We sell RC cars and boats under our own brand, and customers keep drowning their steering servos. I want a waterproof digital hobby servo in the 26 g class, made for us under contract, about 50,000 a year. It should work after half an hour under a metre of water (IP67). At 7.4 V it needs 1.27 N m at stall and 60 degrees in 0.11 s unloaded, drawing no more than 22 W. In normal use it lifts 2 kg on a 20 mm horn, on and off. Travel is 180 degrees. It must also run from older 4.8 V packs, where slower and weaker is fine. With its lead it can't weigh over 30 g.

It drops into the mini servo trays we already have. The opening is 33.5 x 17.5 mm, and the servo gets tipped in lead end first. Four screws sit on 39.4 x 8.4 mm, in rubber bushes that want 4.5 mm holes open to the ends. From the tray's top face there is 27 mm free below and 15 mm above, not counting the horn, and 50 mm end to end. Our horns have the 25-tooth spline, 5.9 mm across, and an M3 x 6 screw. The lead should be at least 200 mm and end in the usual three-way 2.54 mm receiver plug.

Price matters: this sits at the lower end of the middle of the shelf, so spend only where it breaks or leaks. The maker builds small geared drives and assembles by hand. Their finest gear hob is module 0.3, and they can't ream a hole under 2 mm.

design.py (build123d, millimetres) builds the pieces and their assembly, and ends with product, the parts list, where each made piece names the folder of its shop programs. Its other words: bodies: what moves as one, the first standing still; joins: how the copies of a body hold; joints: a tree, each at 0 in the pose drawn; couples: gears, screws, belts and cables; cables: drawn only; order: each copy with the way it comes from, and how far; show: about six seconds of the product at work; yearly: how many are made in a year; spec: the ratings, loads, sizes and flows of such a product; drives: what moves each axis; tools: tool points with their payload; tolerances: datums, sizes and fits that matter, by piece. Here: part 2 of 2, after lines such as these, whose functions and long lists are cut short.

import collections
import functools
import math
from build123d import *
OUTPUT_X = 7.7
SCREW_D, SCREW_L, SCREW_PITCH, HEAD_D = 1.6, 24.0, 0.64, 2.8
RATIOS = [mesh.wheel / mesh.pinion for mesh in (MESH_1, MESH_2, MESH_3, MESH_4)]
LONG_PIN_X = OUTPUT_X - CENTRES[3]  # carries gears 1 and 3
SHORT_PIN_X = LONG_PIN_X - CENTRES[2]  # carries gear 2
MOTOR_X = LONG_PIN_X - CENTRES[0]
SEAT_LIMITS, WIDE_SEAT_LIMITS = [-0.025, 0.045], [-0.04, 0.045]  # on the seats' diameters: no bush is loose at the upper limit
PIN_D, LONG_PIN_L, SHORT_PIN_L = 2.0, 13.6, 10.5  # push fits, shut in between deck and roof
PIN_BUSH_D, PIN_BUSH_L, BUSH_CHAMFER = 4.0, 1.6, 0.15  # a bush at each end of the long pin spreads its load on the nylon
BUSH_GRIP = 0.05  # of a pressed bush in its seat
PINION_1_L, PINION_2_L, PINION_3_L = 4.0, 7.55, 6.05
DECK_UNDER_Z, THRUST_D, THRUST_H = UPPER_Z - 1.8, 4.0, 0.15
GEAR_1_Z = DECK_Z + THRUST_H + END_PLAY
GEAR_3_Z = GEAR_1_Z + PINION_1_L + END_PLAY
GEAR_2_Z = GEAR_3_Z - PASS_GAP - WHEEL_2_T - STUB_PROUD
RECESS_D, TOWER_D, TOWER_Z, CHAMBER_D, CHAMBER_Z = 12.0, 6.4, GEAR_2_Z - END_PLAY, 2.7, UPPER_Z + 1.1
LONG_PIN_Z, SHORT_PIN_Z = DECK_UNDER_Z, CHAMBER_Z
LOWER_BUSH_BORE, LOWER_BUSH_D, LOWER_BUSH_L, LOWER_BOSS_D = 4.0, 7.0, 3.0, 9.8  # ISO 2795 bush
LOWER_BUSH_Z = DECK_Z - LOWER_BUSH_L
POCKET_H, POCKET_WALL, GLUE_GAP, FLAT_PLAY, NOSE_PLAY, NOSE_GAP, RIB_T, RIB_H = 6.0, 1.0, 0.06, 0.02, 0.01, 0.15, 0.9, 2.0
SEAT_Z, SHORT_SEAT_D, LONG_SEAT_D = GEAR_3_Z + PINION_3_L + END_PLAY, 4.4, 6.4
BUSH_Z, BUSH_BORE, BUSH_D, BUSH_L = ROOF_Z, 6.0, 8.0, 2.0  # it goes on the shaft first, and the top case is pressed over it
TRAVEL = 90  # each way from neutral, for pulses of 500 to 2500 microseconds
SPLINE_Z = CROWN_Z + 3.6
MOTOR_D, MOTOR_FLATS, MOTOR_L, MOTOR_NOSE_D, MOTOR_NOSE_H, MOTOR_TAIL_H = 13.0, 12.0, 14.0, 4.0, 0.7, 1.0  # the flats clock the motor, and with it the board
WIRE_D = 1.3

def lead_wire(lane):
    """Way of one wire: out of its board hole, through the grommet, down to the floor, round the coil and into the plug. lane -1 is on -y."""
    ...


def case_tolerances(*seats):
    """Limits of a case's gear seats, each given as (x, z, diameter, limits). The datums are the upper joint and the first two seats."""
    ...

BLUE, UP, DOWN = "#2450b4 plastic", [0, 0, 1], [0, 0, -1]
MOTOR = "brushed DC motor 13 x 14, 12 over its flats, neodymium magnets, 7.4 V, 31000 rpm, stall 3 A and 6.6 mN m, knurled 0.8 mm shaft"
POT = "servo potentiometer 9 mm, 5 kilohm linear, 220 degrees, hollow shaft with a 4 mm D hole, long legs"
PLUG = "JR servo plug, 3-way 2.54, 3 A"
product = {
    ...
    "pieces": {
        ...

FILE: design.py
        "Second pinion": {"folder": "second_pinion", "material": "stainless steel 420", "finish": "steel"},
        "Third pinion": {"folder": "third_pinion", "material": "stainless steel 420", "finish": "steel"},
        # At stall its teeth carry 192 N: 425 MPa in the root, notch included, against a yield of 503. Its flanks, at 1280 MPa, bed in to the hard pinion.
        "Output gear": {"folder": "output_gear", "material": "aluminium 7075-T6", "finish": "aluminium"},
        "Control board": {"folder": "control_board", "material": "FR4", "finish": "green plastic"},
        "Motor": {"bought": MOTOR, "material": "steel", "finish": "zinc steel", "grams": 4.4},
        "Motor rotor": {"bought": MOTOR, "material": "steel", "finish": "steel", "grams": 2.1},
        "Potentiometer": {"bought": POT, "material": "PBT-GF30", "finish": "black plastic", "grams": 0.5},
        "Potentiometer shaft": {"bought": POT, "material": "acetal (POM)", "finish": "white plastic", "grams": 0.2},
        "Output bush": {"bought": "oil-filled sintered bronze bush 6 x 8 x 2", "material": "sintered bronze", "finish": "bronze"},
        "Lower bush": {"bought": "oil-filled sintered bronze bush ISO 2795 4 x 7 x 3", "material": "sintered bronze", "finish": "bronze"},
        # At stall the long pin bends at 860 MPa at most and puts 176 N on its upper bush: 68 MPa on the brass, and 33 on the nylon round it.
        "Pin bush": {"bought": "plain brass bush 2 x 4 x 1.6", "material": "brass C360", "finish": "brass"},
        "Long pin": {"bought": "hardened ground pin 2 x 13.6", "material": "bearing steel 100Cr6", "finish": "steel"},
        "Short pin": {"bought": "hardened ground pin 2 x 10.5", "material": "bearing steel 100Cr6", "finish": "steel"},
        "Stop pin": {"bought": "slotted spring pin ISO 8752 2 x 6", "material": "spring steel", "finish": "steel"},
        "Output ring": {"bought": "ORING 6x0.8"},
        "Screw ring": {"bought": "ORING 1.6x0.35"},
        "Case screw": {"bought": "thread-forming screw for plastics 1.6 x 24, small pan head, cross recess PH0", "material": "stainless steel 304", "finish": "steel",
                       "threads": [{"male": True, "d": SCREW_D, "pitch": -SCREW_PITCH, "from": [0, 0, 8 - SCREW_L], "to": [0, 0, -SCREW_L]}]},
        "Plug housing": {"bought": PLUG, "material": "PA6", "finish": "black plastic", "grams": 0.2},
        "Plug contact": {"bought": PLUG, "material": "phosphor bronze", "finish": "brass", "grams": 0.06},
    },
    "bodies": {
        "case": ["Middle case-1"],
        "output": ["Output gear-1", "Stop pin-1", "Potentiometer shaft-1"],
        "gear 3": ["Third pinion-1", "Third wheel-1"],
        "gear 2": ["Second pinion-1", "Second wheel-1"],
        "gear 1": ["First pinion-1", "First wheel-1"],
        "rotor": ["Motor rotor-1", "Motor pinion-1"],
    },
    "joins": [
        ["First wheel-1", "First pinion-1", "press"],
        ["Second wheel-1", "Second pinion-1", "press"],
        ["Third wheel-1", "Third pinion-1", "press"],
        ["Motor pinion-1", "Motor rotor-1", "press"],
        ["Stop pin-1", "Output gear-1", "press"],
        ["Lower bush-1", "Middle case-1", "press"],
        ["Output bush-1", "Top case-1", "press"],
        ["Pin bush-1", "Middle case-1", "press"],
        ["Pin bush-2", "Top case-1", "press"],
        ["Motor-1", "Middle case-1", "glue"],
        ["Potentiometer-1", "Middle case-1", "glue"],
        ["Control board-1", "Motor-1", "solder"],
        ["Control board-1", "Potentiometer-1", "solder"],
        ["Label-1", "Top case-1", "glue"],
    ],
    "joints": [
        {"name": "output", "type": "hinge", "on": "case", "moves": "output", "at": [OUTPUT_X, 0, BUSH_Z], "axis": UP, "range": [-TRAVEL, TRAVEL]},
        {"name": "gear 3", "type": "hinge", "on": "case", "moves": "gear 3", "at": [LONG_PIN_X, 0, GEAR_3_Z + PINION_3_L / 2], "axis": UP},
        {"name": "gear 2", "type": "hinge", "on": "case", "moves": "gear 2", "at": [SHORT_PIN_X, 0, GEAR_2_Z + PINION_2_L / 2], "axis": UP},
        {"name": "gear 1", "type": "hinge", "on": "case", "moves": "gear 1", "at": [LONG_PIN_X, 0, GEAR_1_Z + PINION_1_L / 2], "axis": UP},
        {"name": "rotor", "type": "hinge", "on": "case", "moves": "rotor", "at": [MOTOR_X, 0, DECK_UNDER_Z], "axis": UP},
    ],
    "couples": [
        {"follows": "gear 3", "drive": "output", "ratio": -RATIOS[3], "between": ["Third pinion-1", "Output gear-1"]},
        {"follows": "gear 2", "drive": "gear 3", "ratio": -RATIOS[2], "between": ["Second pinion-1", "Third wheel-1"]},
        {"follows": "gear 1", "drive": "gear 2", "ratio": -RATIOS[1], "between": ["First pinion-1", "Second wheel-1"]},
        {"follows": "rotor", "drive": "gear 1", "ratio": -RATIOS[0], "between": ["Motor pinion-1", "First wheel-1"]},
    ],
    # Rated for a third of the stall torque, in intermittent duty
    # At 7.4 V: 31000 rpm / 333 is 60 degrees in 0.11 s; 6.6 mN m x 333 gives 1.27 N m at stall down to an efficiency of 0.58.
    "drives": [{"joint": "output", "by": ["Motor-1", "Motor rotor-1"], "rated": 0.4, "peak": 1.27, "speed": 540, "brake": False}],
    "tools": [{"on": "Output gear-1", "at": [OUTPUT_X, 0, SPLINE_Z], "payload_kg": 2}],
    # Supply: 4.8 to 7.4 V, 3 A at stall, from the receiver through the plug: red plus, brown minus, orange pulse. Pulling it stops the drive.
    # Logic rail: 3.3 V, 10 mA, from the board's regulator to the controller and the potentiometer.
    # Motor: its tabs are soldered through the board, to an H-bridge of four MOSFETs of 5 A or more.
    # Controller: its program closes the loop and cuts the drive after 3 s of stall, which the motor's heat asks for; the program is left out
    # Potentiometer: its three legs are soldered through the board; its wiper goes to the controller's converter.
    "cables": [
        *[{"d": WIRE_D, "finish": colour, "through": lead_wire(lane)} for lane, colour in ((-1, "#f0a020 plastic"), (0, "#d81e1e plastic"), (1, "#4a2626 plastic"))],
    ],
    "order": [
        {"put": ["Middle case-1"]},
        {"put": ["Lower bush-1", "Pin bush-1"], "from": UP, "travel": 8},
        {"put": ["Long pin-1", "Short pin-1"], "from": UP, "travel": 8},
        {"put": ["Potentiometer-1", "Potentiometer shaft-1"], "from": DOWN, "travel": 26},
        {"group": "motor", "steps": [{"put": ["Motor-1", "Motor rotor-1"]}, {"put": ["Motor pinion-1"], "from": UP, "travel": 5}]},
        {"put": ["@motor"], "from": DOWN, "travel": 20},
        # The lead comes with its grommet on and is soldered to the board at the bench; in the case, only the motor's tabs and the potentiometer's legs are left to solder.
        {"put": ["Grommet-1", "Control board-1"], "from": DOWN, "travel": 10},
        # After each wheel is pressed on, its pinion's bore is tried with a pin, and lapped if it is tight.
        {"group": "gear 1", "steps": [{"put": ["First pinion-1"]}, {"put": ["First wheel-1"], "from": DOWN, "travel": 3}]},
        {"put": ["@gear 1"], "from": UP, "travel": 14},
        {"group": "gear 2", "steps": [{"put": ["Second pinion-1"]}, {"put": ["Second wheel-1"], "from": DOWN, "travel": 3}]},
        {"put": ["@gear 2"], "from": UP, "travel": 12},
        # Gear 3 is set in mesh with the output gear, its wheel in the waist, and the two are lowered together.
        {"group": "gear 3", "steps": [{"put": ["Third pinion-1"]}, {"put": ["Third wheel-1"], "from": UP, "travel": 4}]},
        {"group": "output", "steps": [{"put": ["Output gear-1"]}, {"put": ["Stop pin-1"], "from": DOWN, "travel": 18}, {"put": ["@gear 3"], "from": [-1, 0, 0], "travel": 8}]},
        {"put": ["@output"], "from": UP, "travel": 20},
        # Gears, pins and the output ring are greased here. The output stands at neutral, so that the stop pin comes between its stops.
        # The ring, free to stretch, slides over a thimble on the spline down to its land; the top case then meets only its outside.
        {"put": ["Output bush-1"], "from": UP, "travel": 10},
        {"put": ["Output ring-1"], "from": UP, "travel": 8},
        {"put": ["Case ring-1"], "from": UP, "travel": 20},
        {"group": "top", "steps": [{"put": ["Top case-1"]}, {"put": ["Pin bush-2"], "from": DOWN, "travel": 15}]},
        # The output's collar backs the bush as the top case is pressed on; a pull on the horn thread then seats it on its shoulder and frees the end play.
        {"put": ["@top"], "from": UP, "travel": 20},
        {"put": ["Case ring-2"], "from": DOWN, "travel": 8},
        {"put": ["Bottom cover-1"], "from": DOWN, "travel": 8},
        {"put": [f"Screw ring-{k}" for k in (1, 2, 3, 4)], "from": DOWN, "travel": 3},
        {"put": [f"Case screw-{k}" for k in (1, 2, 3, 4)], "from": DOWN, "travel": 26},
        {"put": ["Label-1"], "from": UP, "travel": 8},
        {"put": ["Plug housing-1", "Plug contact-1", "Plug contact-2", "Plug contact-3"], "from": [1, 0, 0], "travel": 20},
    ],
    # The core pins of the gear seats are corrected on the first shots.
    "tolerances": {
        "Middle case": case_tolerances((LONG_PIN_X, LONG_PIN_Z + PIN_BUSH_L / 2, PIN_BUSH_D - BUSH_GRIP, SEAT_LIMITS),
                                       (OUTPUT_X, LOWER_BUSH_Z + LOWER_BUSH_L / 3, LOWER_BUSH_D - BUSH_GRIP, WIDE_SEAT_LIMITS),
                                       (SHORT_PIN_X, (SHORT_PIN_Z + TOWER_Z) / 2, PIN_D, SEAT_LIMITS),
                                       (MOTOR_X, DECK_UNDER_Z + MOTOR_NOSE_H / 2, MOTOR_NOSE_D + 2 * NOSE_PLAY, SEAT_LIMITS)),
        "Top case": case_tolerances((LONG_PIN_X, SEAT_Z + PIN_BUSH_L / 2, PIN_BUSH_D - BUSH_GRIP, SEAT_LIMITS),
                                    (OUTPUT_X, BUSH_Z + BUSH_L / 2, BUSH_D - BUSH_GRIP, WIDE_SEAT_LIMITS),
                                    (SHORT_PIN_X, SEAT_Z + PIN_BUSH_L / 2, PIN_D, SEAT_LIMITS)),
    },
    "show": [
        {"move": {"output": TRAVEL}, "seconds": 1.2},
        {"move": {"output": -TRAVEL}, "seconds": 2.2},
        {"move": {"output": TRAVEL / 2}, "seconds": 1.6},
        {"move": {"output": 0}, "seconds": 1.0},
    ],
    "spec": {
        "grams": 26, "volts": 7.4, "watts": 22, "ip": 67,
        "mates": [["Output gear-1", "M3"]],
        "loads": [{"joint": "output", "newton_metres": 1.27}],
    },
}
